Machine-tending cells need a small pneumatic three-jaw gripper for the robot's wrist. It picks up round workpieces, centres them and holds them by friction while the arm moves. The operators fit their own fingers and already have magnetic cylinder switches. Every gram on the wrist comes off the payload.

The maker is a small precision machine shop. It has no wire-erosion machine, and one fitter assembles each batch, so parts must go together without selective matching. Demand is 400 a year.

| Need | Target or limit |
|---|---|
| Payload, at friction 0.1 and safety factor 2 | 3.7 kg at 6 bar |
| Total closing force, 20 mm above the finger seats | 760 N at 6 bar |
| Travel of each jaw | 6 mm |
| Time for one stroke | 0.05 s |
| Static load on one jaw | 1,100 N pull along the gripper's axis; 40 N·m tipping |
| Air | filtered, 2 to 8 bar, from the robot's 5/2 valve |
| Room, without fingers | 95 mm circle with jaws open; 65 mm high |
| Mass | 0.7 kg at most |
| Surroundings | dry shop, 5 to 60 °C, IP40 |
| Robot's adapter plate | three screws on a 62 mm circle, M6 from below or M5 from above; two 4 mm dowels on a 60 mm circle |
| Air connections | M5 hose fittings, or M3 ports straight from the adapter plate |
| Fingers | 6 mm tenon; two M4 screws 15 mm apart |
| Accessories | drop-in T-slot switches; inductive-switch bracket on two M4 screws 19 mm apart; pressing star on three 7 mm posts, 18 mm from the axis |
| Works cost | €350 at most |

---

**What the grip demands**

The payload needs 3.7 × 9.81 × 2 / 0.1 = 726 N of total jaw force. The 760 N rating is higher, so it governs. The 40 N·m tipping load is what a 400 N push does at the end of a 100 mm finger, and it sets the jaw guides. The jaws must also move together, or the gripper does not centre.

**One piston, three jaws**

| Layout | Result |
|---|---|
| A cylinder for each jaw | 254 N at 6 bar needs a bore of more than 23 mm, three times over, and nothing ties the jaws together |
| One piston and three bell cranks | Synchronised, but adds three levers and their pivots to make and fit |
| One piston and a three-armed wedge | Synchronised by one piece, which pushes and pulls; chosen |

The wedge's sloping hooks run in T-slots in the jaws. Air below the piston raises the wedge and opens the jaws; air above it closes them.

**Angle and bore**

I allow 30% for friction in the greased ramps and guides. Closing works on the bore less the 12 mm rod.

| Bore, ramp angle | Closing force at 6 bar | Consequence |
|---|---|---|
| 42 mm, 45° | 534 N | too weak |
| 40 mm, 35° | 686 N | too weak |
| 42 mm, 35° | 763 N | nothing left for seal drag |
| 42 mm, 30° | 926 N | 10.7 mm piston stroke, so 4 mm more height than at 35°; chosen |
| 45 mm, 35° | 886 N | thin wall behind the switch slots |

The body is 75 mm across, which leaves 3.5 mm outside the M6 threads on the 62 mm circle. The switch slots reach in to a radius of 24.1 mm. That leaves 3.1 mm to the 42 mm bore and 2.6 mm to the 43 mm seat at its mouth. A 45 mm bore with the same step would leave 1.1 mm.

The jaws move 10.7 × tan 30° = 6.18 mm. Hook play of 0.1 mm, square to the ramp, takes back 0.12 mm and leaves 6.06 mm; a piston stroke of 10.5 mm would leave only 5.95 mm. The open jaws' noses stop 11 mm from the axis, 0.6 mm inside the centre cover's edge.

**Keeping the jaws down**

T-slots cut straight into an aluminium body would save pieces, but the jaws' shoulders would then pull on aluminium. A steel body would carry them, at 2.9 times the density in the largest piece. I keep the body in aluminium and screw three hardened plates to its top.

Each jaw has an 18 mm foot and a 10 mm neck, which passes between plates 10.3 mm apart. With the edge chamfer off, each shoulder bears on 3.45 mm. With the jaws open, about 22 mm of length stays under the plates:

- Pull: 1,100 / (2 × 3.45 × 22) = 7 MPa.
- Tipping: 40,000 / 15 = 2.7 kN at each end of the foot, about 70 MPa at peak under the shoulders.

The channel's walls guide the foot sideways with 0.02 mm a face. The necks stand 0.15 mm clear of the plates, so plate position is not critical. Nothing has to be matched if the tolerances of foot and channel, hard coat included, fit within the foot's 0.04 mm of play; the drawings must ensure that.

**Hooks and rod**

At 8 bar each arm pulls 339 N, or 339 / sin 30° = 678 N square to the ramp. The hook bears on two strips 2.3 mm wide. With the jaws open, about 6.5 mm of slope is engaged, so the pressure is roughly 23 MPa, and three times that if one jaw takes the whole pull. That calls for greased, hardened steel.

The T-slot is milled before hardening, with 0.1 mm of play. Wire cutting afterwards would be closer, but it would be bought-in work on 1,200 jaws a year, and the cost limit decides against it.

If one jaw stalls alone, the rod takes the side load, which is highest when opening: 1,108 / tan 30° = 1,919 N at 8 bar, a fifth more than at 35°. A bronze bush just under the hooks carries it on 6.4 mm of bearing length, at 1,919 / (12 × 6.4) = 25 MPa before tilt. The hooks push above the bush, so their lever raises this further, most with the jaws open; that is to be tested. There the force crosses the axis 12.6 mm above the bush's middle, and the second bearing, a split guide ring on the piston, is only 6.9 mm below it. The bush then takes 1,919 × 19.5 / 6.9 = 5.4 kN, or 79 MPa on the 5.7 mm above its seal, and the ring 3.5 kN, or 33 MPa. Unless both materials are shown to carry this, the bush must be longer and the ring wider.

**Air and switches**

One stroke takes 15 cm³. In 0.05 s through a 2 mm airway that is about 94 m/s, well below the speed of sound, so small drillings should do. The upper one is drilled half into the cylinder's roof and on past the piston's rim, so air still enters when the piston lies against the roof. A riser joins each M5 port to an M3 port in the base, which stays plugged until used.

A ring magnet in the piston works the switches at any piston angle. The gripper has no wiring; switch leads run along the slots, and hoses go to the robot's valve.

**Pieces for 400 a year**

A die-cast body would still need its bore, channels, slots and threads machined, so bar stock serves the cost limit better.

| Piece | Material | Process |
|---|---|---|
| Body | aluminium 6061-T6 | turned, milled, hard anodised, bore honed |
| Guide plates, 3 | 16MnCr5 | milled, case-hardened, underside ground |
| Jaws, 3 | 16MnCr5 | milled, case-hardened, foot and finger slot ground |
| Wedge with rod | 16MnCr5 | turned, milled, case-hardened, ground |
| Piston | aluminium 6061-T6 | turned, anodised |
| Rod bush | phosphor bronze | turned |
| Base cover | aluminium 6061-T6 | turned, notched, drilled, anodised |
| Centre cover | stainless steel 304 | laser cut, tumbled |
| Type plate | aluminium 1050-H14 | laser cut from adhesive foil |

Ground faces need run-outs: an undercut at the jaw's neck and a relief under the wedge's arms. Screws, dowels, NBR seals, guide ring, magnet and grease nipple are bought.

**Putting it together**

1. Press the bush into the body, size its bore and fit the rod seal. Fit the dowels, then the guide plates.
2. Slide the greased jaws in from outside and leave them 15 mm out.
3. Lower the wedge between the plates, push each jaw against its ramp and press the wedge home. Its hooks draw the jaws in.
4. Fit the piston, with its magnet, seal and guide ring, from below, then its screw and sealing washer.
5. Fit the port seals and base cover, then the centre cover, nipple and type plate.

For service, the nipple greases the wedge's pocket, and with the base cover and the piston's screw removed, the piston comes out for a new seal.

**Check against the brief**

| Target | Verdict |
|---|---|
| Payload 3.7 kg | To be tested; 926 N gives 4.7 kg before seal drag |
| Closing force 760 N | To be tested: 926 N calculated leaves 926 − 760 = 166 N for seal drag, which is 166 / (1.73 × 0.7) = 137 N at the piston |
| Travel 6 mm | Met at nominal size only: 10.7 × tan 30° − 0.12 = 6.06 mm; the tolerances on stroke and hook play have still to be added up, and may take 0.06 mm |
| Stroke in 0.05 s | To be tested, with the check valve in the closing line |
| 1,100 N and 40 N·m | To be tested, with the plates' screws and their aluminium threads; bearing pressures as above |
| 2 to 8 bar | To be tested: free running at 2 bar, proof at 8. Hoop stress at the thinnest wall is about 0.8 × 21.5 / 2.6 = 7 MPa |
| Room | Met without the valve: 83 mm circle open, 58.7 mm high over the cover screws; the valve's place has yet to be drawn |
| Mass 0.7 kg | To be tested; estimated at 0.65 kg, as 540 g proved too tight an allowance; 50 g is left for the valve |
| 5 to 60 °C | Met: cooling from 20 to 5 °C takes about 0.003 mm of the foot's 0.04 mm side play; NBR and acetal suit the range |
| IP40 | To be tested |
| Adapter plate, air connections, fingers | Met, at the sizes given |
| Accessories | Switch, bracket and star seats met; the centre cover is 28 mm across and clears the star's posts by 0.5 mm, where 29 mm would touch their outline; switching to be tested, with the magnet 6.1 mm from the slot floor |
| €350 | Not costed; bar stock, milled T-slots and three identical plates and jaws serve it, but pieces, assembly and valve must be priced before release |

The grip is lost if air fails, unless the cell adds a pressure-holding valve. A falling workpiece can injure someone, so a pilot-operated check valve must come with the gripper, fitted in the closing line, right beside the gripper or its adapter plate. It needs a hand vent, as the jaws stay under pressure. It can't help if the robot's 5/2 valve switches to opening when its power fails; the buyer must confirm that it stays put or goes to closing, or change it.

Trade-offs I accept:
- The jaws have no wipers, so this is a gripper for dry work.
- Hook play appears whenever the load on a jaw reverses, and centring accuracy has still to be measured.

Not accepted yet: a jaw that stalls alone is the bush's hardest case, and release waits until bush and guide ring are proved for it.

The model that follows doesn't have the valve yet. Next:

1. Pick the valve and test its hold with the supply cut; release waits for this.
2. Measure the closing force at 6 bar; release waits for this too.
3. Stall one jaw alone near its open end at 8 bar, to prove the bush and guide ring, and price the gripper; release waits for both.

design.py (build123d, millimetres) builds the pieces and their assembly, and ends with product, the parts list, where each made piece names the folder of its shop programs. Its other words: bodies: what moves as one, the first standing still; joins: how the copies of a body hold; joints: a tree, each at 0 in the pose drawn; flexible: thin and springy; stops: copies that meet at the end of a range; couples: gears, screws, belts and cables; cables: drawn only; order: each copy with the way it comes from, and how far; show: about six seconds of the product at work; part_of: the larger machine; yearly: how many are made in a year; spec: the ratings, loads, sizes and flows of such a product; aside: pushed off its place meanwhile; drives: what moves each axis; tools: tool points with their payload.

FILE: design.py
"""Three-jaw pneumatic centring gripper: a double-acting piston pulls a three-armed wedge, whose hooks slide the jaws."""
import math

from build123d import *


# Metric threads: pitch and clearance hole
PITCH = {3: 0.5, 4: 0.7, 5: 0.8, 6: 1.0}
CLEARANCE = {3: 3.4, 4: 4.5, 5: 5.3}
EDGE = 0.4  # chamfer on outer edges
LEAD = 0.3  # lead-in of small holes

# Body. Lobe 0 lies along +x; each lobe carries one jaw.
LOBES = (0, 120, 240)
LABEL_LOBE, PORT_LOBE, CAM_LOBE = LOBES
SCALLOPS = tuple(a + 60 for a in LOBES)
HEADING = -30  # of lobe 0 in the assembly
BODY_D, BODY_H = 75, 49
FLAT = 34.3  # axis to the end of a lobe
SCALLOP_R, SCALLOP_AT = 24, 51
LEDGE_Z, LEDGE_FILLET, LEDGE_ARC = 19.5, 1, 42
FOOT_W, CHANNEL_Z = 18, 39
PLAY = 0.02  # on each sliding face of a jaw, after the hard coat
CHANNEL_W = FOOT_W + 2 * PLAY  # its walls guide the jaw's foot sideways
RECESS_D, RECESS_H, NOTCH_W = 69, 4, 14  # for the base cover
GREASE_Z, NIPPLE_HEAD_D, NIPPLE_PROUD, FUNNEL_D, BALL_D = 32.5, 7, 0.4, 6, 2.5  # drive-in funnel grease nipple, DIN 3405
NIPPLE_D, NIPPLE_L, NIPPLE_HEAD_H, FUNNEL_H, GREASE_WAY_D = 5, 4, 1.6, 1.3, 3
NIPPLE_RIB_D, NIPPLE_RIB_W = NIPPLE_D + 0.09, 0.4  # three ribs bite into the seat
NIPPLE_ROOM_D, NIPPLE_ROOM_H, NIPPLE_SEAT_DEPTH = NIPPLE_HEAD_D + 0.4, NIPPLE_HEAD_H - NIPPLE_PROUD, 6.5
CAM_SLOT_W, BRACKET_M, BRACKET_SPAN, BRACKET_Z = 12.5, 4, 19, 21.5  # for inductive switches under one jaw
CAM_SLOT_FLOOR, BRACKET_THREAD = 26, 6

# Mounting face: M6 from below, or M5 socket screws from above
MOUNT_PCD, FLUTE_D = 62, 10
MOUNT_M, MOUNT_CORE_D, MOUNT_SEAT_Z = 6, 5.1, 14  # the core passes an M5 screw
LOCATOR_D, LOCATOR_DEPTH, LOCATOR_PCD = 4, 6, 60  # H7, for the adapter's ISO 8734 dowels
LOCATORS = tuple(a - 19 for a in SCALLOPS[:2])
CLOCK_PIN_AT, CLOCK_PIN_R = CAM_LOBE + 30, 26.5  # a third of a turn either way, this dowel meets solid cover
CLOCK_PIN_D, CLOCK_PIN_L, CLOCK_PIN_IN_BODY = 3, 8, 5
CLOCK_SEAT_D, CLOCK_SEAT_DEPTH = CLOCK_PIN_D - 0.02, CLOCK_PIN_IN_BODY + 1  # press fit, with walls of 3

# Slots for magnetic switches. Each ends in the cylinder makers' standard T-slot, for drop-in switches such as SMT-8M and MZT8.
SLOTS = tuple(a + 21 for a in SCALLOPS)
SLOT_W, SLOT_FLOOR = 7.2, 28.6
TEE_W, TEE_H, TEE_MOUTH, TEE_DEPTH = 6.6, 3.2, 5.2, 4.5
TEE_END_Z, LEAD_WAY_FLOOR = 33, 25.3  # above the T-slot the groove is shallower, and leaves a wall of 2 on the inner plate screw
TEE_FLOOR = SLOT_FLOOR - TEE_DEPTH

# Sockets, each with a hole for a set screw
STAR_D, STAR_AT = 7, 18
STAR_DEPTH = 16
SPOT_W, SPOT_Z, SPOT_FLOOR, SPOT_M = 6, 44.7, 25.5, 4

# Drive
WEDGE_ANGLE = 30  # from the axis
PISTON_STROKE = 10.7
RATIO = math.tan(math.radians(WEDGE_ANGLE))
JAW_STROKE = PISTON_STROKE * RATIO  # 6 mm a jaw, and the hook's backlash
BORE_D = 42  # H8; fine bored, and honed to Ra 0.2 after the hard coat
SEAT_D, SEAT_Z, SEAT_LEAD = 43, 8.7, 0.8  # wider than the bore, so the piston seal passes the port unharmed
CORD, GLAND_DEPTH, GLAND_W = 2, 1.76, 2.4  # moving seals, squeezed 12%
POCKET_W, POCKET_END, POCKET_Z, POCKET_R = 10.4, 20, 32, 3.5  # room for the wedge

# Air: an M5 port in the lobe and an M3 port in the base for each chamber
PORT_M, PORT_THREAD, AIRWAY_D = 5, 6, 2  # for M5 push-in fittings with 4 mm of thread
OPEN_PORT, CLOSE_PORT = (-4, 8), (4, 27)  # across the lobe, height
PORTS = (OPEN_PORT, CLOSE_PORT)
RISER_AT, RISER_D, DIRECT_M = 25, 2.5, 3  # plugged with set screws and thread sealant until they are used
PORT_RING_ID, PORT_CORD, PORT_SEAT_D, PORT_SEAT_H = 3, 1, 5.2, 0.75

# Base cover
BASE_D, SWITCH_NOTCH_AT, SWITCH_NOTCH_W = RECESS_D - 0.2, 22.5, 7.6
SPIGOT_D, SPIGOT_Z = SEAT_D - 0.1, 7.6
BASE_RING_ID, BASE_CORD, BASE_GLAND_DEPTH, BASE_GLAND_W, BASE_GLAND_Z = 40, 1.5, 1.2, 2, 4.8
DISH_D, DISH_Z = 37, 3
MOUNT_NOTCH_W, NOTCH_R, CLOCK_HOLE_D = 7, 2.2, 3.1
BASE_M, BASE_SCREW_L, BASE_THREAD, BASE_PCD, BASE_HEAD_D, BASE_SINK_D = 3, 10, 7.5, 60, 6.7, 6.9
BASE_SCREWS = tuple(a + side * 20 for a in LOBES for side in (-1, 1))

# Piston, from the face of its hub
PISTON_D = BORE_D - 0.4  # only the guide ring and the seal touch the bore
PISTON_H, HUB_D, HUB_CONE, DISC_FROM = 13.3, 18, 4, 5.6
BAND_Z, BAND_GROOVE_W, PISTON_GLAND_Z = 6.4, 2.6, 9.7
BAND_D, BAND_T, BAND_W, BAND_GAP = BORE_D - 0.04, 1.5, 2.5, 1.5  # split guide ring: the rod's second bearing
SOCKET_D, SOCKET_Z, HEAD_ROOM_D, HEAD_ROOM_H = 9, 6.3, 10.4, 4  # H7 for the rod's pilot
WELL_D, WELL_Z = 19, 8  # takes the rod bush when the jaws are open
MAGNET_D, MAGNET_BORE, MAGNET_H, MAGNET_GLUE = 36, 30, 2, 0.2  # a ring, so the piston goes in at any angle
MAGNET_Z = PISTON_H - MAGNET_H - MAGNET_GLUE
PISTON_M, PISTON_SCREW_L, ROD_THREAD = 5, 12, 10.5
WASHER_ID, WASHER_WEB, WASHER_OD, WASHER_T, WASHER_LIP = 5.7, 7.4, 10, 1, 0.15  # bonded seal M5
ROOF_Z = DISH_Z + PISTON_H + PISTON_STROKE

# Rod bush, from the cylinder's roof: it guides the wedge just under the line of the hooks' force, and carries the rod seal
BUSH_BORE, BUSH_SEAT_D, BUSH_GRIP = 12, 15, 0.03  # the bore is sized to H6 with a mandrel after pressing in
COLLAR_D, COLLAR_H, BUSH_H = 18, 5, POCKET_Z - ROOF_Z
ROD_GLAND_Z, BUSH_LEAD = -4, 0.9  # the lead-in keeps the rod's relief off the bearing

# Guide plates: the hardened gibs that hold the jaws' shoulders down. Places are given along and across a lobe.
PLATE_T, GUIDE_W, PLATE_CORNER = 7, 10.3, 1.2
PLATE_TIP = 6.5
PLATE_M, PLATE_SCREWS_ALONG, PLATE_SCREWS_ACROSS = 4, (16.5, 29.5), 13.3
COUNTERBORE_D, COUNTERBORE_H = 8, 4.8
PLATE_SCREW_L, PLATE_THREAD, COUNTERBORE_R = 10, 9.5, 0.5
DOWEL_D, DOWEL_L, DOWEL_IN_BODY, DOWEL_AT = 2, 6, 4, (23.3, 11.9)  # a push fit in H7 seats with walls of 1.8, shut in by the plate
DOWEL_HOLE_D, DOWEL_HOLE_DEPTH = DOWEL_D + 0.1, 2.5  # the plate's edges stay clear of the jaws' necks within this play
TOP_Z = BODY_H + PLATE_T

# Jaws, from the floor of the channel
FOOT_H = BODY_H - CHANNEL_Z - 2 * PLAY
NECK_W, NECK_H = 10, TOP_Z - CHANNEL_Z - 0.15
JAW_H, PAD_FROM = 18.5, 12.1
KEY_AT, KEY_W = 23, 6  # H7 slot for the finger's tenon
FINGER_M, FINGER_SPAN = 4, 15
KEY_DEPTH, FINGER_THREAD = 2.5, 6
UNDERCUT_H, UNDERCUT_DEPTH = 1, 0.2  # run-out for the grinding wheel
ARCH_W, ARCH_H = 8, 8  # takes a switching cam
ARCH_DEPTH = 12  # ends 2.3 outside the wedge's pocket, so the sole keeps chips out
RESERVOIR_D, RESERVOIR_AT = 6, 17.8  # filled with grease for the channel's walls; it lightens the jaw
RAMP_AT = 14.3  # where the ramp meets the sole
HOOK_T, HOOK_PLAY, LIP_T = 3, 0.1, 3  # square to the ramp
HOOK_SLOT_W, THROAT_W = 10.4, 5.2  # milled to size before hardening, in place of a wire cut after it
NOSE, LIP_NOSE, MITRE_GAP = 4.8, 3.3, 0.3  # blunt inner ends; the nose stays under the centre cover when the jaws are open
LIP_AT = RAMP_AT - (HOOK_T + HOOK_PLAY + LIP_T) / math.cos(math.radians(WEDGE_ANGLE))

# Wedge, from the underside of its arms
WEDGE_Z, WEDGE_H, WEDGE_D = POCKET_Z + 0.3, 12.5, 36
ARM_W, ARM_ROOT_R, WEB_W, GROOVE_W = 9.8, 3.5, 4.6, LIP_T + 0.4  # the gaps between the plates lead the webs into the throats
HOOK_LEAD, HOOK_LEAD_ANGLE = 0.6, 120  # a vee across each arm's underside: the hook's lead-in
RELIEF_D, RELIEF_W = 11.5, 1.2  # run-out for the grinding wheel
ROD_D, ROD_L, ROD_LEAD = BUSH_BORE - 0.02, WEDGE_Z - DISH_Z - SOCKET_Z, 1
PILOT_D, PILOT_L = SOCKET_D - 0.02, WELL_Z - SOCKET_Z + 0.2
JAW_Z = CHANNEL_Z + PLAY
WEDGE_RAMP_AT = RAMP_AT + (JAW_Z - WEDGE_Z) * RATIO
HOOK_LEAD_AT = WEDGE_RAMP_AT - HOOK_T / math.cos(math.radians(WEDGE_ANGLE)) - HOOK_LEAD

# Centre cover and type plate
COVER_D, COVER_T, COVER_FLAT = 28, 1, PAD_FROM - 0.5
COVER_M, COVER_SCREW_AT = 3, 9.5
COVER_SCREW_L = 6
LABEL_L, LABEL_W, LABEL_Z = 30, 12, 12.5
LABEL_T = 0.2  # self-adhesive foil

UP = (Align.CENTER, Align.CENTER, Align.MIN)
DOWN = (Align.CENTER, Align.CENTER, Align.MAX)


def turned(angle, along, across=0):
    """x, y of a place that is given along and across the direction angle."""
    c, s = math.cos(math.radians(angle)), math.sin(math.radians(angle))
    return along * c - across * s, along * s + across * c


def side(angle, distance):
    """An upright plane that looks outward: x across, y up."""
    return Plane(origin=(*turned(angle, distance), 0), x_dir=(*turned(angle, 0, 1), 0), z_dir=(*turned(angle, 1), 0))


def from_below(places, z):
    """Places on a face that looks down."""
    return [Location((x, y, z), (180, 0, 0)) for x, y in places]


def ramp(at, angle=0):
    """A plane across a ramp that passes through (at, 0): x across the lobe, y square to the ramp and inward, z up the slope."""
    lean = math.radians(WEDGE_ANGLE)
    return Plane(origin=(*turned(angle, at), 0), x_dir=(*turned(angle, 0, 1), 0), z_dir=(*turned(angle, -math.sin(lean)), math.cos(lean)))


def drilled_depth(m, thread):
    """The core hole goes three pitches past the thread."""
    return thread + 3 * PITCH[m]


def hole(d, depth, lead=0):
    """A blind hole at the current places."""
    Cylinder(d / 2, depth, align=DOWN, mode=Mode.SUBTRACT)
    if lead:
        Cone(d / 2, d / 2 + lead, lead, align=DOWN, mode=Mode.SUBTRACT)


def drill_point(d):
    """The cone that a 140 degree drill leaves under the current places."""
    Cone(0, d / 2, d / 2 * math.tan(math.radians(20)), align=DOWN, mode=Mode.SUBTRACT)


def tapped(m, thread):
    """A blind tapped hole at the current places."""
    hole(m, thread)
    hole(m - PITCH[m], drilled_depth(m, thread))


def beside_jaws(along, across):
    """The two places of the plate on +x that lie so far along and across its two lobes."""
    return [turned(-60, along, across), turned(60, along, -across)]


PLATE_HOLES = [p for along in PLATE_SCREWS_ALONG for p in beside_jaws(along, PLATE_SCREWS_ACROSS)]
PLATE_DOWELS = beside_jaws(*DOWEL_AT)
BODY_SCREW_HOLES = [turned(a, *p) for a in SCALLOPS for p in PLATE_HOLES]
BODY_DOWELS = [turned(a, *p) for a in SCALLOPS for p in PLATE_DOWELS]
MOUNTS = [turned(a, MOUNT_PCD / 2) for a in SCALLOPS]
BASE_HOLES = [turned(a, BASE_PCD / 2) for a in BASE_SCREWS]
LOCATOR_HOLES = [turned(a, LOCATOR_PCD / 2) for a in LOCATORS]
CLOCK_PIN = turned(CLOCK_PIN_AT, CLOCK_PIN_R)
RISERS = [turned(PORT_LOBE, RISER_AT, across) for across, _ in PORTS]
COVER_HOLES = [turned(a, COVER_SCREW_AT) for a in SCALLOPS]
FINGER_HOLES = [(KEY_AT + way * FINGER_SPAN / 2, 0) for way in (-1, 1)]
AIRWAY_END, GREASE_END = MAGNET_D / 2 - 1, POCKET_END - 2

# Half section (radius, height) of the body's cylinder
CYLINDER = [(RECESS_D / 2 + LEAD, 0), (RECESS_D / 2, LEAD), (RECESS_D / 2, RECESS_H), (SEAT_D / 2 + EDGE, RECESS_H),
            (SEAT_D / 2, RECESS_H + SEAT_LEAD), (SEAT_D / 2, SEAT_Z), (BORE_D / 2, SEAT_Z + SEAT_LEAD), (BORE_D / 2, ROOF_Z),
            (BUSH_SEAT_D / 2 + LEAD, ROOF_Z), (BUSH_SEAT_D / 2, ROOF_Z + LEAD)]


def make_body():
    with BuildPart() as scallop:
        Cylinder(SCALLOP_R, BODY_H, align=UP)
        fillet(scallop.edges().sort_by(Axis.Z)[0], LEDGE_FILLET)
    with BuildPart() as body:
        Cylinder(BODY_D / 2, BODY_H, align=UP)
        chamfer(body.edges().sort_by(Axis.Z)[0], EDGE)
        with Locations([side(a, FLAT) for a in LOBES]):
            Box(BODY_D, 3 * BODY_H, BODY_D / 2, align=UP, mode=Mode.SUBTRACT)
        with Locations([(*turned(a, SCALLOP_AT), LEDGE_Z) for a in SCALLOPS]):
            add(scallop.part, mode=Mode.SUBTRACT)

        # Jaw channels
        with BuildSketch(Plane.XY.offset(CHANNEL_Z)):
            with PolarLocations(0, 3):
                Rectangle(BODY_D, CHANNEL_W, align=(Align.MIN, Align.CENTER))
        extrude(amount=BODY_H, mode=Mode.SUBTRACT)
        mouths = [e for e in body.edges() if e.center().Z > LEDGE_Z and
                  any(abs(x - FLAT) < PLAY and abs(y) < FOOT_W / 2 + EDGE for x, y in (turned(-a, e.center().X, e.center().Y) for a in LOBES))]
        chamfer(body.edges().group_by(Axis.Z)[-1] + mouths, EDGE)

        # Chamfers on the ledges
        with BuildSketch(*[Plane.XZ.rotated((0, 0, a - LEDGE_ARC / 2)) for a in SCALLOPS]):
            Polygon((BODY_D / 2 - 2 * EDGE, LEDGE_Z + EDGE), (BODY_D / 2 + EDGE, LEDGE_Z - 2 * EDGE), (BODY_D / 2 + EDGE, LEDGE_Z + EDGE), align=None)
        revolve(axis=Axis.Z, revolution_arc=LEDGE_ARC, mode=Mode.SUBTRACT)

        # Cylinder and the rod bush's seat
        with BuildSketch(Plane.XZ):
            Polygon((0, 0), *CYLINDER, (BUSH_SEAT_D / 2, BODY_H), (0, BODY_H), align=None)
        revolve(axis=Axis.Z, mode=Mode.SUBTRACT)
        with Locations([side(a, FLAT) for a in LOBES]):
            Box(NOTCH_W, 2 * RECESS_H, RECESS_H, mode=Mode.SUBTRACT)

        # Pocket for the wedge
        with BuildSketch(Plane.XY.offset(POCKET_Z)) as pocket:
            with PolarLocations(0, 3):
                Rectangle(POCKET_END, POCKET_W, align=(Align.MIN, Align.CENTER))
            fillet([v for v in pocket.vertices() if math.hypot(v.X, v.Y) > POCKET_END], POCKET_R)
        extrude(amount=BODY_H, mode=Mode.SUBTRACT)

        # Top face
        with Locations([(*p, BODY_H) for p in BODY_SCREW_HOLES]):
            tapped(PLATE_M, PLATE_THREAD)
        with Locations([(*p, BODY_H) for p in BODY_DOWELS]):
            hole(DOWEL_D, DOWEL_IN_BODY, LEAD)
        with Locations([(*turned(a, STAR_AT), BODY_H) for a in SCALLOPS]):
            hole(STAR_D, STAR_DEPTH, LEAD)
        with Locations([(*p, BODY_H) for p in MOUNTS]):
            hole(FLUTE_D, BODY_H - MOUNT_SEAT_Z)
            hole(MOUNT_M, BODY_H)

        # Base
        with Locations(from_below(BASE_HOLES, RECESS_H)):
            tapped(BASE_M, BASE_THREAD)
        with Locations(from_below(LOCATOR_HOLES, RECESS_H)):
            hole(LOCATOR_D, LOCATOR_DEPTH, LEAD)
        with Locations(from_below([CLOCK_PIN], RECESS_H)):
            hole(CLOCK_SEAT_D, CLOCK_SEAT_DEPTH, LEAD)

        # Air ways
        for (across, z), riser in zip(PORTS, RISERS):
            with Locations(side(PORT_LOBE, FLAT) * Pos(across, z)):
                tapped(PORT_M, PORT_THREAD)
                hole(AIRWAY_D, FLAT - AIRWAY_END)
            with Locations(side(PORT_LOBE, AIRWAY_END) * Pos(across, z)):
                drill_point(AIRWAY_D)
            with Locations(from_below([riser], RECESS_H)):
                hole(RISER_D, z - RECESS_H + AIRWAY_D / 4)
                hole(PORT_SEAT_D, PORT_SEAT_H)

        # Grease port into the wedge's pocket
        with Locations(side(LABEL_LOBE, FLAT) * Pos(0, GREASE_Z)):
            hole(NIPPLE_ROOM_D, NIPPLE_ROOM_H)
            hole(GREASE_WAY_D, FLAT - GREASE_END)
        with Locations(side(LABEL_LOBE, FLAT - NIPPLE_ROOM_H) * Pos(0, GREASE_Z)):
            hole(NIPPLE_D, NIPPLE_SEAT_DEPTH - NIPPLE_ROOM_H, LEAD)
        with Locations(side(LABEL_LOBE, GREASE_END) * Pos(0, GREASE_Z)):
            drill_point(GREASE_WAY_D)

        # Channel and bracket holes for inductive switches
        with Locations(side(CAM_LOBE, CAM_SLOT_FLOOR)):
            Box(CAM_SLOT_W, 2 * BODY_H, BODY_D / 2, align=UP, mode=Mode.SUBTRACT)
        with Locations([side(CAM_LOBE, FLAT) * Pos(way * BRACKET_SPAN / 2, BRACKET_Z) for way in (-1, 1)]):
            tapped(BRACKET_M, BRACKET_THREAD)

        # Slots for magnetic switches
        with Locations([side(a, SLOT_FLOOR) for a in SLOTS]):
            Box(SLOT_W, 3 * BODY_H, BODY_D / 2, align=UP, mode=Mode.SUBTRACT)
        with Locations([side(a, LEAD_WAY_FLOOR) for a in SLOTS]):
            Box(TEE_MOUTH, 3 * BODY_H, TEE_DEPTH, align=UP, mode=Mode.SUBTRACT)
        with BuildSketch(*[side(a, TEE_FLOOR) for a in SLOTS]):
            SlotCenterToCenter(2 * TEE_END_Z, TEE_W, rotation=90)
        extrude(amount=TEE_H, mode=Mode.SUBTRACT)

        # Spot faces and set screw holes of the star's sockets
        with BuildSketch(*[side(a, SPOT_FLOOR) for a in SCALLOPS]):
            with Locations((0, BODY_H)):
                SlotCenterToCenter(2 * (BODY_H - SPOT_Z), SPOT_W, rotation=90)
        extrude(amount=FLUTE_D, mode=Mode.SUBTRACT)
        with Locations([side(a, SPOT_FLOOR) * Pos(0, SPOT_Z) for a in SCALLOPS]):
            hole(SPOT_M, SPOT_FLOOR - STAR_AT)
    return body.part


def plate_outline():
    """The sector between two jaws, about +x."""
    with BuildSketch() as outline:
        Circle(BODY_D / 2)
        for way in (-1, 1):
            with Locations(Rot(0, 0, way * 60) * Pos(FLAT, 0)):
                Rectangle(BODY_D, BODY_D, align=(Align.MIN, Align.CENTER), mode=Mode.SUBTRACT)
            with Locations(Rot(0, 0, way * 60) * Pos(0, way * (BODY_D - GUIDE_W) / 2)):
                Rectangle(2 * BODY_D, BODY_D, mode=Mode.SUBTRACT)
        with Locations((PLATE_TIP, 0)):
            Rectangle(BODY_D, BODY_D, align=(Align.MAX, Align.CENTER), mode=Mode.SUBTRACT)
        with Locations((SCALLOP_AT, 0)):
            Circle(SCALLOP_R, mode=Mode.SUBTRACT)
        chamfer(outline.vertices().group_by(Axis.X)[-1], PLATE_CORNER)
        chamfer([v for v in outline.vertices() if any(math.dist((v.X, v.Y), p) < EDGE for p in beside_jaws(FLAT, GUIDE_W / 2))], EDGE)
    return outline.sketch


def make_guide_plate():
    outline = plate_outline()
    with BuildPart() as plate:
        extrude(outline, amount=PLATE_T)
        chamfer(plate.faces().filter_by(Axis.Z).edges(), EDGE)
        with Locations((MOUNT_PCD / 2, 0, PLATE_T)):
            Hole(FLUTE_D / 2)
        with Locations([(*p, PLATE_T) for p in PLATE_HOLES]):
            CounterBoreHole(CLEARANCE[PLATE_M] / 2, COUNTERBORE_D / 2, COUNTERBORE_H)
        floors = plate.faces().filter_by(Axis.Z).group_by(Axis.Z)[1]
        fillet([floor.outer_wire().edge() for floor in floors], COUNTERBORE_R)
        with Locations((STAR_AT, 0, PLATE_T)):
            Hole(STAR_D / 2)
        with Locations((COVER_SCREW_AT, 0, PLATE_T)):
            Hole(COVER_M / 2)
        with Locations(from_below(PLATE_DOWELS, 0)):
            hole(DOWEL_HOLE_D, DOWEL_HOLE_DEPTH, LEAD)
    return plate.part


def make_jaw():
    with BuildPart() as jaw:
        # Foot, with its inner corners mitred to clear the other jaws
        with BuildSketch(Plane.XZ):
            Polygon((LIP_AT, 0), (FLAT, 0), (FLAT, FOOT_H), (LIP_NOSE, FOOT_H), (LIP_NOSE, (LIP_AT - LIP_NOSE) / RATIO), align=None)
        extrude(amount=FOOT_W / 2, both=True)
        chamfer(jaw.edges().filter_by(Axis.X).group_by(Axis.Z)[0], EDGE)
        with Locations([side(way * 150, -MITRE_GAP) for way in (-1, 1)]):
            Box(BODY_D, BODY_D, BODY_D, align=UP, mode=Mode.SUBTRACT)

        # Neck and finger pads
        with BuildSketch(Plane.XZ):
            Polygon((RAMP_AT - FOOT_H * RATIO, FOOT_H), (FLAT, FOOT_H), (FLAT, JAW_H), (PAD_FROM, JAW_H), (PAD_FROM, NECK_H),
                    (NOSE, NECK_H), (NOSE, (RAMP_AT - NOSE) / RATIO), align=None)
        extrude(amount=NECK_W / 2, both=True)
        with Locations([(0, way * NECK_W / 2, FOOT_H) for way in (-1, 1)]):
            Box(BODY_D, 2 * UNDERCUT_DEPTH, UNDERCUT_H, align=UP, mode=Mode.SUBTRACT)
        with Locations((KEY_AT, 0, JAW_H)):
            Box(KEY_W, FOOT_W, KEY_DEPTH, align=DOWN, mode=Mode.SUBTRACT)
        chamfer(jaw.edges().group_by(Axis.Z)[-1], EDGE)
        with Locations([(*p, JAW_H) for p in FINGER_HOLES]):
            tapped(FINGER_M, FINGER_THREAD)
            hole(FINGER_M, LEAD, LEAD)

        # Sloping T-slot for the wedge's hook
        with BuildSketch(ramp(RAMP_AT)):
            Rectangle(HOOK_SLOT_W, HOOK_T + HOOK_PLAY, align=(Align.CENTER, Align.MIN))
            Rectangle(THROAT_W, RAMP_AT, align=(Align.CENTER, Align.MIN))
        extrude(amount=2 * JAW_H, both=True, mode=Mode.SUBTRACT)

        # Arch
        with BuildSketch(side(0, FLAT)):
            SlotOverall(2 * ARCH_H, ARCH_W, rotation=90)
        extrude(amount=-ARCH_DEPTH, mode=Mode.SUBTRACT)
        chamfer([e for e in jaw.faces().sort_by(Axis.X)[-1].edges() if 0 < e.center().Z < ARCH_H + EDGE and abs(e.center().Y) < ARCH_W / 2 + EDGE], EDGE)

        # Chamfers on the upright edges of the outer end
        for width, z, high in ((FOOT_W, 0, FOOT_H), (NECK_W, FOOT_H + UNDERCUT_H, JAW_H)):
            with BuildSketch(Plane.XY.offset(z)):
                with Locations([(FLAT, way * width / 2) for way in (-1, 1)]):
                    RegularPolygon(EDGE, 4)
            extrude(amount=high, mode=Mode.SUBTRACT)

        # Grease reservoir across the foot
        with Locations((RESERVOIR_AT, 0, FOOT_H / 2)):
            Cylinder(RESERVOIR_D / 2, FOOT_W, rotation=(90, 0, 0), mode=Mode.SUBTRACT)
    return jaw.part


def make_wedge():
    with BuildPart() as wedge:
        Cylinder(WEDGE_D / 2, WEDGE_H, align=UP)
        with BuildSketch() as arms:
            with PolarLocations(0, 3):
                Rectangle(WEDGE_D, ARM_W, align=(Align.MIN, Align.CENTER))
            fillet([v for v in arms.vertices() if math.hypot(v.X, v.Y) < ARM_W], ARM_ROOT_R)
        extrude(amount=WEDGE_H, mode=Mode.INTERSECT)

        # Each arm's ramp, and a groove in both flanks that leaves the hook
        with BuildSketch(*[ramp(WEDGE_RAMP_AT, a) for a in LOBES]):
            Rectangle(2 * ARM_W, WEDGE_H, align=(Align.CENTER, Align.MAX))
            with Locations([(way * (WEB_W + ARM_W) / 2, HOOK_T + GROOVE_W / 2) for way in (-1, 1)]):
                Rectangle(ARM_W, GROOVE_W)
        extrude(amount=2 * WEDGE_H, both=True, mode=Mode.SUBTRACT)

        # Lead-in of each hook
        with BuildSketch(*[Plane.XZ.rotated((0, 0, a)) for a in LOBES]):
            half = HOOK_LEAD * math.tan(math.radians(HOOK_LEAD_ANGLE / 2))
            Polygon((HOOK_LEAD_AT - half, 0), (HOOK_LEAD_AT + half, 0), (HOOK_LEAD_AT, HOOK_LEAD), align=None)
        extrude(amount=ARM_W, both=True, mode=Mode.SUBTRACT)

        # Piston rod, with a pilot for the piston and a lead-in for the seal
        shoulder = PILOT_L - ROD_L
        with BuildSketch(Plane.XZ):
            Polygon((0, 0), (0, -ROD_L), (PILOT_D / 2 - LEAD, -ROD_L), (PILOT_D / 2, LEAD - ROD_L), (PILOT_D / 2, shoulder), (ROD_D / 2 - EDGE, shoulder),
                    (ROD_D / 2, shoulder + ROD_LEAD), (ROD_D / 2, -RELIEF_W), (RELIEF_D / 2, -RELIEF_W), (RELIEF_D / 2, 0), align=None)
        revolve(axis=Axis.Z)
        with Locations(from_below([(0, 0)], -ROD_L)):
            tapped(PISTON_M, ROD_THREAD)
    return wedge.part


def make_rod_bush():
    bore, seat, collar = BUSH_BORE / 2, (BUSH_SEAT_D + BUSH_GRIP) / 2, COLLAR_D / 2
    with BuildPart() as bush:
        with BuildSketch(Plane.XZ):
            Polygon((bore + LEAD, -COLLAR_H), (collar - LEAD, -COLLAR_H), (collar, LEAD - COLLAR_H), (collar, 0), (seat, 0),
                    (seat, BUSH_H - 2 * LEAD), (seat - LEAD, BUSH_H), (bore + LEAD, BUSH_H), (bore, BUSH_H - BUSH_LEAD), (bore, LEAD - COLLAR_H), align=None)
            with Locations((0, ROD_GLAND_Z)):
                Rectangle(ROD_D / 2 + GLAND_DEPTH, GLAND_W, align=(Align.MIN, Align.MIN), mode=Mode.SUBTRACT)
        revolve(axis=Axis.Z)
    return bush.part


def make_piston():
    hub, rim, seat, well = HUB_D / 2, PISTON_D / 2, (MAGNET_D + MAGNET_GLUE) / 2, WELL_D / 2
    socket, through, room = SOCKET_D / 2, CLEARANCE[PISTON_M] / 2, HEAD_ROOM_D / 2
    with BuildPart() as piston:
        with BuildSketch(Plane.XZ):
            Polygon((room + LEAD, 0), (hub - EDGE, 0), (hub, EDGE), (hub, DISC_FROM - HUB_CONE), (hub + HUB_CONE, DISC_FROM),
                    (rim - LEAD, DISC_FROM), (rim, DISC_FROM + LEAD), (rim, PISTON_H - EDGE), (rim - EDGE, PISTON_H),
                    (seat + LEAD, PISTON_H), (seat, PISTON_H - LEAD), (seat, MAGNET_Z), (well + EDGE, MAGNET_Z), (well, MAGNET_Z - EDGE), (well, WELL_Z),
                    (socket + LEAD, WELL_Z), (socket, WELL_Z - LEAD), (socket, SOCKET_Z), (through, SOCKET_Z),
                    (through, HEAD_ROOM_H), (room, HEAD_ROOM_H), (room, LEAD), align=None)
            with Locations((BAND_D / 2 - BAND_T, BAND_Z)):
                Rectangle(BAND_T, BAND_GROOVE_W, align=(Align.MIN, Align.MIN), mode=Mode.SUBTRACT)
            with Locations((BORE_D / 2 - GLAND_DEPTH, PISTON_GLAND_Z)):
                Rectangle(GLAND_DEPTH, GLAND_W, align=(Align.MIN, Align.MIN), mode=Mode.SUBTRACT)
        revolve(axis=Axis.Z)
    return piston.part


def make_base_cover():
    rim, spigot, dish = BASE_D / 2, SPIGOT_D / 2, DISH_D / 2
    with BuildPart() as base:
        with BuildSketch(Plane.XZ):
            Polygon((0, 0), (rim - LEAD, 0), (rim, LEAD), (rim, RECESS_H - EDGE), (rim - EDGE, RECESS_H), (spigot, RECESS_H),
                    (spigot, SPIGOT_Z - EDGE), (spigot - EDGE, SPIGOT_Z), (dish + EDGE, SPIGOT_Z), (dish, SPIGOT_Z - EDGE), (dish, DISH_Z), (0, DISH_Z), align=None)
            with Locations((SEAT_D / 2 - BASE_GLAND_DEPTH, BASE_GLAND_Z)):
                Rectangle(BASE_GLAND_DEPTH, BASE_GLAND_W, align=(Align.MIN, Align.MIN), mode=Mode.SUBTRACT)
        revolve(axis=Axis.Z)

        # Notches for the mounting screws and the switches
        with BuildSketch():
            with PolarLocations(MOUNT_PCD / 2 + MOUNT_NOTCH_W, 3, SCALLOPS[0]):
                SlotCenterToCenter(2 * MOUNT_NOTCH_W, MOUNT_NOTCH_W)
            with PolarLocations(SWITCH_NOTCH_AT + SWITCH_NOTCH_W, 3, SLOTS[0]):
                RectangleRounded(2 * SWITCH_NOTCH_W, SWITCH_NOTCH_W, NOTCH_R)
            with PolarLocations(CAM_SLOT_FLOOR + CAM_SLOT_W, 1, CAM_LOBE):
                RectangleRounded(2 * CAM_SLOT_W, CAM_SLOT_W, NOTCH_R)
        extrude(amount=RECESS_H, mode=Mode.SUBTRACT)

        with Locations(from_below(BASE_HOLES, 0)):
            CounterSinkHole(CLEARANCE[BASE_M] / 2, BASE_SINK_D / 2, counter_sink_angle=90)
        with Locations(from_below(LOCATOR_HOLES, 0)):
            Hole(CLEARANCE[LOCATOR_D] / 2)
        with Locations(from_below([CLOCK_PIN], 0)):
            Hole(CLOCK_HOLE_D / 2)
        with Locations(from_below(RISERS, 0)):
            CounterBoreHole(DIRECT_M / 2, PORT_SEAT_D / 2, PORT_SEAT_H)
    return base.part


def cover_outline():
    with BuildSketch() as outline:
        Circle(COVER_D / 2)
        with PolarLocations(COVER_FLAT, 3):
            Rectangle(COVER_D, COVER_D, align=(Align.MIN, Align.CENTER), mode=Mode.SUBTRACT)
    return outline.sketch


def make_centre_cover():
    outline = cover_outline()
    with BuildPart() as cover:
        extrude(outline, amount=COVER_T)
        with Locations(COVER_HOLES):
            Hole(CLEARANCE[COVER_M] / 2)
    return cover.part


def make_type_plate():
    with BuildPart() as label:
        with BuildSketch():
            SlotOverall(LABEL_L, LABEL_W)
        extrude(amount=LABEL_T)
    return label.part


# Bought parts

def hexagon(z, across_flats):
    with BuildSketch(Plane.XY.offset(z)) as socket:
        RegularPolygon(across_flats / 2, 6, major_radius=False)
    return socket.sketch


def make_socket_screw(m, length, head_d, key):
    """ISO 4762"""
    with BuildPart() as screw:
        Cylinder(head_d / 2, m, align=UP)
        chamfer(screw.edges().sort_by(Axis.Z)[-1], m / 10)
        Cylinder(m / 2, length, align=DOWN)
        chamfer(screw.edges().sort_by(Axis.Z)[0], PITCH[m] / 2)
        extrude(hexagon(m, key), amount=-0.55 * m, mode=Mode.SUBTRACT)
    return screw.part


def make_button_screw(m, length, key, dome_d, high, rim_d, rim_h):
    """ISO 7380-1, and with a wider rim ISO 7380-2"""
    with BuildPart() as screw:
        with BuildSketch(Plane.XZ):
            with BuildLine():
                Polyline((0.45 * m, high), (0, high), (0, rim_h), (dome_d / 2, rim_h))
                RadiusArc((dome_d / 2, rim_h), (0.45 * m, high), -0.9 * m)
            make_face()
        revolve(axis=Axis.Z)
        Cylinder(rim_d / 2, rim_h, align=UP)
        Cylinder(m / 2, length, align=DOWN)
        chamfer(screw.edges().sort_by(Axis.Z)[0], PITCH[m] / 2)
        extrude(hexagon(high, key), amount=-0.6 * high, mode=Mode.SUBTRACT)
    return screw.part


def make_countersunk_screw(m, length, key, head_d):
    """ISO 10642"""
    with BuildPart() as screw:
        Cone(m / 2, head_d / 2, (head_d - m) / 2, align=DOWN)
        Cylinder(m / 2, length, align=DOWN)
        extrude(hexagon(0, key), amount=-0.4 * m, mode=Mode.SUBTRACT)
    return screw.part


def make_set_screw(m, length, key):
    """ISO 4026"""
    with BuildPart() as screw:
        Cylinder(m / 2, length, align=DOWN)
        extrude(hexagon(0, key), amount=-0.4 * length, mode=Mode.SUBTRACT)
    return screw.part


def make_dowel(d, length):
    """ISO 8734"""
    with BuildPart() as pin:
        Cylinder(d / 2, length, align=UP)
        chamfer(pin.edges().filter_by(GeomType.CIRCLE), d / 10)
    return pin.part


def make_o_ring(bore, cord):
    with BuildPart() as ring:
        Torus((bore + cord) / 2, cord / 2)
    return ring.part


def make_ring_magnet():
    with BuildPart() as magnet:
        Cylinder(MAGNET_D / 2, MAGNET_H, align=UP)
        Hole(MAGNET_BORE / 2)
        chamfer(magnet.edges().filter_by(GeomType.CIRCLE), 0.2)
    return magnet.part


def make_guide_ring():
    with BuildPart() as ring:
        Cylinder(BAND_D / 2, BAND_W, align=UP)
        Hole(BAND_D / 2 - BAND_T)
        with Locations(side(0, BAND_D / 2) * Pos(0, BAND_W / 2) * Rot(0, 0, 45)):
            Box(BAND_GAP, 3 * BAND_W, 3 * BAND_T, mode=Mode.SUBTRACT)
    return ring.part


def make_grease_nipple():
    """DIN 3405 funnel type, to drive in; the head bears on z = 0"""
    head, shank, floor = NIPPLE_HEAD_D / 2, NIPPLE_D / 2, NIPPLE_HEAD_H - FUNNEL_H
    with BuildPart() as nipple:
        with BuildSketch(Plane.XZ):
            Polygon((0, -NIPPLE_L), (shank - LEAD, -NIPPLE_L), (shank, 2 * LEAD - NIPPLE_L), (shank, 0), (head, 0), (head, NIPPLE_HEAD_H - 0.2),
                    (head - 0.2, NIPPLE_HEAD_H), (FUNNEL_D / 2, NIPPLE_HEAD_H), (BALL_D / 2, floor), (0, floor), align=None)
        revolve(axis=Axis.Z)
        with Locations((0, 0, floor - BALL_D / 4)):
            Sphere(BALL_D / 2)
        with Locations([(0, 0, -k * NIPPLE_L / 4) for k in (1, 2, 3)]):
            Cylinder(NIPPLE_RIB_D / 2, NIPPLE_RIB_W)
    return nipple.part


def make_sealing_washer():
    with BuildPart() as ring:
        Cylinder(WASHER_OD / 2, WASHER_T, align=UP)
        Hole(WASHER_WEB / 2)
    return ring.part


def make_sealing_lip():
    r, w = WASHER_ID / 2, WASHER_WEB / 2 - 0.01
    with BuildPart() as lip:
        with BuildSketch(Plane.XZ):
            Polygon((r, 0.3 * WASHER_T), (r + (w - r) / 4, -WASHER_LIP), (r + (w - r) / 2, -WASHER_LIP), (w, 0), (w, WASHER_T),
                    (r + (w - r) / 2, WASHER_T + WASHER_LIP), (r + (w - r) / 4, WASHER_T + WASHER_LIP), (r, 0.7 * WASHER_T), align=None)
        revolve(axis=Axis.Z)
    return lip.part


if __name__ == "__main__":
    home, flip = Rot(0, 0, HEADING), Rot(180, 0, 0)
    plate, jaw = make_guide_plate(), make_jaw()
    plate_screw = make_socket_screw(PLATE_M, PLATE_SCREW_L, 7, 3)
    button = make_button_screw(COVER_M, COVER_SCREW_L, 2, 5.7, 1.65, 6.9, 0.6)
    base_screw = make_countersunk_screw(BASE_M, BASE_SCREW_L, 2, BASE_HEAD_D)
    plug, dowel = make_set_screw(DIRECT_M, DIRECT_M, 1.5), make_dowel(DOWEL_D, DOWEL_L)
    port_seal = make_o_ring(PORT_RING_ID, PORT_CORD)
    washer_z = DISH_Z + HEAD_ROOM_H - WASHER_T
    assembly = Compound(children=[
        home * make_body(),  # Body-1
        *[home * Rot(0, 0, a) * Pos(0, 0, BODY_H) * plate for a in SCALLOPS],  # Guide plate
        *[home * Rot(0, 0, a) * Pos(0, 0, JAW_Z) * jaw for a in LOBES],  # Jaw
        home * Pos(0, 0, WEDGE_Z) * make_wedge(),  # Wedge-1
        home * Pos(0, 0, DISH_Z) * make_piston(),  # Piston-1
        home * Pos(0, 0, ROOF_Z) * make_rod_bush(),  # Rod bush-1
        home * make_base_cover(),  # Base cover-1
        home * Pos(0, 0, TOP_Z) * make_centre_cover(),  # Centre cover-1
        home * side(LABEL_LOBE, FLAT).location * Pos(0, LABEL_Z) * make_type_plate(),  # Type plate-1
        *[home * Pos(*p, TOP_Z - COUNTERBORE_H) * plate_screw for p in BODY_SCREW_HOLES],  # Plate screw
        *[home * Pos(*p, BODY_H - DOWEL_IN_BODY) * dowel for p in BODY_DOWELS],  # Plate dowel
        *[home * Pos(*p, TOP_Z + COVER_T) * button for p in COVER_HOLES],  # Cover screw
        home * side(LABEL_LOBE, FLAT - NIPPLE_ROOM_H).location * Pos(0, GREASE_Z) * make_grease_nipple(),  # Grease nipple-1
        *[home * Pos(*p, (BASE_SINK_D - BASE_HEAD_D) / 2) * flip * base_screw for p in BASE_HOLES],  # Base screw
        home * Pos(*CLOCK_PIN, RECESS_H + CLOCK_PIN_IN_BODY) * flip * make_dowel(CLOCK_PIN_D, CLOCK_PIN_L),  # Base dowel-1
        *[home * Pos(*p, PORT_SEAT_H + 0.1) * flip * plug for p in RISERS],  # Port plug
        *[home * Pos(*p, RECESS_H + PORT_SEAT_H / 2) * port_seal for p in RISERS],  # Port seal
        home * Pos(0, 0, BASE_GLAND_Z + BASE_GLAND_W / 2) * make_o_ring(BASE_RING_ID, BASE_CORD),  # Base seal-1
        home * Pos(0, 0, ROOF_Z + ROD_GLAND_Z + GLAND_W / 2) * make_o_ring(BUSH_BORE, CORD),  # Rod seal-1
        home * Pos(0, 0, DISH_Z + PISTON_GLAND_Z + GLAND_W / 2) * make_o_ring(BORE_D - 2 * CORD, CORD),  # Piston seal-1
        home * Pos(0, 0, DISH_Z + BAND_Z + (BAND_GROOVE_W - BAND_W) / 2) * make_guide_ring(),  # Guide ring-1
        home * Pos(0, 0, DISH_Z + MAGNET_Z) * make_ring_magnet(),  # Magnet-1
        home * Pos(0, 0, washer_z) * make_sealing_washer(),  # Sealing washer-1
        home * Pos(0, 0, washer_z) * make_sealing_lip(),  # Sealing washer lip-1
        home * Pos(0, 0, washer_z) * flip * make_button_screw(PISTON_M, PISTON_SCREW_L, 3, 9.5, 2.75, 9.5, 0.4),  # Piston screw-1
    ])


def copies(name, count):
    return [f"{name}-{k + 1}" for k in range(count)]


def shank(m, start, end):
    return [{"male": True, "d": m, "pitch": PITCH[m], "from": [0, 0, -start], "to": [0, 0, -end]}]


def placed(angle, along, across, z):
    """A point or direction of the assembly, given along and across a lobe."""
    return [*turned(HEADING + angle, along, across), z]


# 6 bar push the piston up with 831 N and pull it down with 764 N. The wedge multiplies this by 1.73; greased ramps and guides
# lose about 30%, so 20 mm above their pads the three jaws open with about 1010 N and close with about 930 N in all.
BAR, MOST_BAR, EFFICIENCY, STROKE_SECONDS = 6, 8, 0.7, 0.05
PUSH = BAR / 10 * math.pi / 4 * BORE_D ** 2
PULL = PUSH - BAR / 10 * math.pi / 4 * ROD_D ** 2
JAW_FORCE = PULL / RATIO * EFFICIENCY / 3
JAW_AXIAL_LIMIT, JAW_MOMENT_LIMIT, LONG_FINGER = 1100, 40000, 100  # static, on one jaw: N, N mm, and the lever of that moment
JAWS = ("jaw 1", "jaw 2", "jaw 3")
ABOVE, BELOW = [0, 0, 1], [0, 0, -1]
WASHER = "bonded seal M5, 5.7 x 10 x 1, nitrile, 400 bar"
DOWEL = {"material": "hardened steel, 60 HRC", "finish": "ground steel"}
JAWS_OUT = 15  # at assembly, so that the wedge passes the jaws' noses
STAINLESS = {"material": "stainless steel 304", "finish": "polished stainless steel"}
NBR = {"material": "rubber NBR", "finish": "black rubber"}

product = {
    "name": "Three-jaw pneumatic centring gripper",
    "yearly": 400,
    "pieces": {
        "Body": {"folder": "body", "material": "aluminium 6061-T6", "finish": "#1c1d20 anodised aluminium"},
        "Guide plate": {"folder": "guide_plate", "material": "case-hardening steel 16MnCr5", "finish": "#7b7a76 phosphated steel"},
        "Jaw": {"folder": "jaw", "material": "case-hardening steel 16MnCr5", "finish": "#6b6966 phosphated steel"},
        "Wedge": {"folder": "wedge", "material": "case-hardening steel 16MnCr5", "finish": "ground steel"},
        "Piston": {"folder": "piston", "material": "aluminium 6061-T6", "finish": "grey anodised aluminium"},
        "Rod bush": {"folder": "rod_bush", "material": "phosphor bronze", "finish": "bronze"},
        "Base cover": {"folder": "base_cover", "material": "aluminium 6061-T6", "finish": "anodised aluminium"},
        "Centre cover": {"folder": "centre_cover", "material": "stainless steel 304", "finish": "matt stainless steel"},
        "Type plate": {"folder": "type_plate", "material": "aluminium 1050-H14", "finish": "aluminium"},
        "Plate screw": {"bought": f"ISO4762 M{PLATE_M}x{PLATE_SCREW_L}", "finish": "zinc steel"},
        "Plate dowel": {"bought": f"hardened dowel pin {DOWEL_D} m6 x {DOWEL_L}, steel, ISO 8734", **DOWEL, "grams": 0.15},
        "Cover screw": {"bought": f"flanged button head screw ISO 7380-2 M{COVER_M}x{COVER_SCREW_L}, A2", **STAINLESS, "grams": 0.6, "threads": shank(COVER_M, 0, COVER_SCREW_L)},
        "Grease nipple": {"bought": f"funnel grease nipple DIN 3405, drive-in, ribbed shank {NIPPLE_D}", "material": "zinc steel", "finish": "zinc steel", "grams": 0.7},
        "Base screw": {"bought": f"ISO10642 M{BASE_M}x{BASE_SCREW_L}"},
        "Base dowel": {"bought": f"hardened dowel pin {CLOCK_PIN_D} m6 x {CLOCK_PIN_L}, steel, ISO 8734", **DOWEL, "grams": 0.44},
        "Port plug": {"bought": f"ISO4026 M{DIRECT_M}x{DIRECT_M}"},
        "Port seal": {"bought": f"ORING {PORT_RING_ID}x{PORT_CORD}", **NBR},
        "Base seal": {"bought": f"ORING {BASE_RING_ID}x{BASE_CORD}", **NBR},
        "Rod seal": {"bought": f"ORING {BUSH_BORE}x{CORD}", **NBR},
        "Piston seal": {"bought": f"ORING {BORE_D - 2 * CORD}x{CORD}", **NBR},
        "Guide ring": {"bought": f"split piston guide ring for bore {BORE_D}, {BAND_W} x {BAND_T}, acetal with PTFE", "material": "acetal (POM)", "finish": "white plastic",
                       "grams": 0.7, "flexible": True},
        "Magnet": {"bought": f"piston ring magnet {MAGNET_D} x {MAGNET_BORE} x {MAGNET_H}, magnetised along, plastic-bonded neodymium", "material": "neodymium magnet",
                   "finish": "black plastic", "grams": 3.7},
        "Sealing washer": {"bought": WASHER, "material": "zinc steel", "finish": "zinc steel", "grams": 0.28},
        "Sealing washer lip": {"bought": WASHER, **NBR, "grams": 0.021},
        "Piston screw": {"bought": f"ISO7380 M{PISTON_M}x{PISTON_SCREW_L}"},
    },
    "bodies": {
        "housing": ["Body-1"],
        "piston": ["Piston-1", "Wedge-1", "Piston seal-1", "Guide ring-1", "Magnet-1", "Sealing washer-1", "Sealing washer lip-1", "Piston screw-1"],
        **{name: [jaw] for name, jaw in zip(JAWS, copies("Jaw", 3))},
    },
    "joins": [
        *[[piece, "Body-1", "press"] for piece in ("Base dowel-1", "Rod bush-1", "Grease nipple-1")],
        ["Magnet-1", "Piston-1", "glue"],
        ["Type plate-1", "Body-1", "glue"],
    ],
    "joints": [
        {"name": "piston", "type": "slide", "on": "housing", "moves": "piston", "at": [0, 0, ROOF_Z], "axis": ABOVE, "range": [0, PISTON_STROKE]},
        *[{"name": name, "type": "slide", "on": "housing", "moves": name, "at": placed(a, KEY_AT, 0, BODY_H), "axis": placed(a, 1, 0, 0), "range": [0, JAW_STROKE]}
          for name, a in zip(JAWS, LOBES)],
    ],
    "stops": [
        {"joint": "piston", "at": 0, "between": ["Piston-1", "Base cover-1"]},
        {"joint": "piston", "at": PISTON_STROKE, "between": ["Piston-1", "Body-1"]},
    ],
    "couples": [{"follows": name, "drive": "piston", "ratio": RATIO, "between": [jaw, "Wedge-1"]} for name, jaw in zip(JAWS, copies("Jaw", 3))],
    "drives": [{"joint": "piston", "by": ["Body-1", "Piston-1"], "rated": round(PULL), "peak": round(PULL * MOST_BAR / BAR), "speed": round(PISTON_STROKE / STROKE_SECONDS)}],
    "tools": [{"on": "Body-1", "at": [0, 0, CHANNEL_Z + JAW_H + 20], "payload_kg": 3.7}],
    # Supply: filtered air at 2 to 8 bar from a 5/2 valve on the robot, 15 cm3 a stroke. The lower M5 port opens the jaws and the
    # upper one closes them; each is joined by a riser to a plugged M3 port in the base. The robot's stop circuit acts on that valve.
    # Nothing in the gripper is electric: the 24 V switches that read its magnet are the user's, and bring their own leads.
    "cables": [],
    "order": [
        {"put": ["Body-1"]},
        {"put": ["Rod bush-1"], "from": BELOW, "travel": 35},
        {"put": ["Rod seal-1"], "from": BELOW, "travel": 35},
        {"put": copies("Plate dowel", 6), "from": ABOVE, "travel": 15},
        {"put": ["Base dowel-1"], "from": BELOW, "travel": 15},
        {"put": copies("Guide plate", 3), "from": ABOVE, "travel": 20},
        {"put": copies("Plate screw", 12), "from": ABOVE, "travel": 25},
        *[{"put": [jaw], "from": placed(a, 1, 0, 0), "travel": 40} for jaw, a in zip(copies("Jaw", 3), LOBES)],
        # The jaws lie drawn out in their guides. The wedge is lowered between the plates until its rod is in the bush and its arms are just
        # over the jaws' feet; each jaw is pushed in against its ramp; then the wedge is pressed home, and its hooks draw the jaws in.
        {"put": ["Wedge-1"], "from": ABOVE, "travel": 50, "aside": {jaw: placed(a, JAWS_OUT, 0, 0) for jaw, a in zip(copies("Jaw", 3), LOBES)}},
        {"group": "piston", "steps": [
            {"put": ["Piston-1"]},
            {"put": ["Magnet-1", "Piston seal-1"], "from": ABOVE, "travel": 15},
            {"put": ["Guide ring-1"], "from": BELOW, "travel": 15}]},
        {"put": ["@piston"], "from": BELOW, "travel": 30},
        {"group": "piston screw", "steps": [
            {"put": ["Piston screw-1"]},
            {"put": ["Sealing washer-1", "Sealing washer lip-1"], "from": ABOVE, "travel": 20}]},
        {"put": ["@piston screw"], "from": BELOW, "travel": 35},
        {"put": copies("Port seal", 2), "from": BELOW, "travel": 15},
        {"group": "base", "steps": [
            {"put": ["Base cover-1"]},
            {"put": ["Base seal-1"], "from": ABOVE, "travel": 15},
            {"put": copies("Port plug", 2), "from": BELOW, "travel": 10}]},
        {"put": ["@base"], "from": BELOW, "travel": 20},
        {"put": copies("Base screw", 6), "from": BELOW, "travel": 20},
        {"put": ["Centre cover-1"], "from": ABOVE, "travel": 15},
        {"put": copies("Cover screw", 3), "from": ABOVE, "travel": 15},
        {"put": ["Grease nipple-1", "Type plate-1"], "from": placed(LABEL_LOBE, 1, 0, 0), "travel": 15},
    ],
    "show": [
        {"move": {"piston": PISTON_STROKE}, "seconds": 1.5},
        {"move": {"piston": 0}, "seconds": 1.5},
        {"move": {"piston": PISTON_STROKE}, "seconds": 1.5},
        {"move": {"piston": 0}, "seconds": 1.5},
    ],
    "part_of": "robot arm",
    "spec": {
        "grams": 650,
        "size": [BODY_D, None, CHANNEL_Z + JAW_H + 1],
        "mates": [["Body-1", f"PCD {MOUNT_PCD}"], ["Body-1", f"M{PORT_M}"], ["Base cover-1", f"M{DIRECT_M}"], ["Jaw-1", f"M{FINGER_M}"]],
        "work": [{"drive": "piston", "by": "fluid", "out": JAWS[0], "travel": 6, "newtons": round(3 * JAW_FORCE), "rated": round(PULL)}],
        "loads": [{"in": "Body-1", "bar": MOST_BAR},
                  {"on": "Jaw-1", "newtons": JAW_AXIAL_LIMIT, "way": ABOVE, "at": placed(LOBES[0], KEY_AT, 0, CHANNEL_Z + JAW_H)},
                  {"on": "Jaw-1", "newtons": JAW_MOMENT_LIMIT / LONG_FINGER, "way": placed(LOBES[0], 1, 0, 0), "at": placed(LOBES[0], KEY_AT, 0, BODY_H + LONG_FINGER)}],
        "flows": [
            {"of": "air", "bar": MOST_BAR, "bore": AIRWAY_D, "in": placed(PORT_LOBE, FLAT - 1, *OPEN_PORT), "out": [DISH_D / 2 - 2, 0, DISH_Z + 2]},
            {"of": "air", "bar": MOST_BAR, "bore": AIRWAY_D, "in": placed(PORT_LOBE, FLAT - 1, *CLOSE_PORT), "out": [DISH_D / 2 - 2, 0, ROOF_Z - 3]},
        ],
    },
}
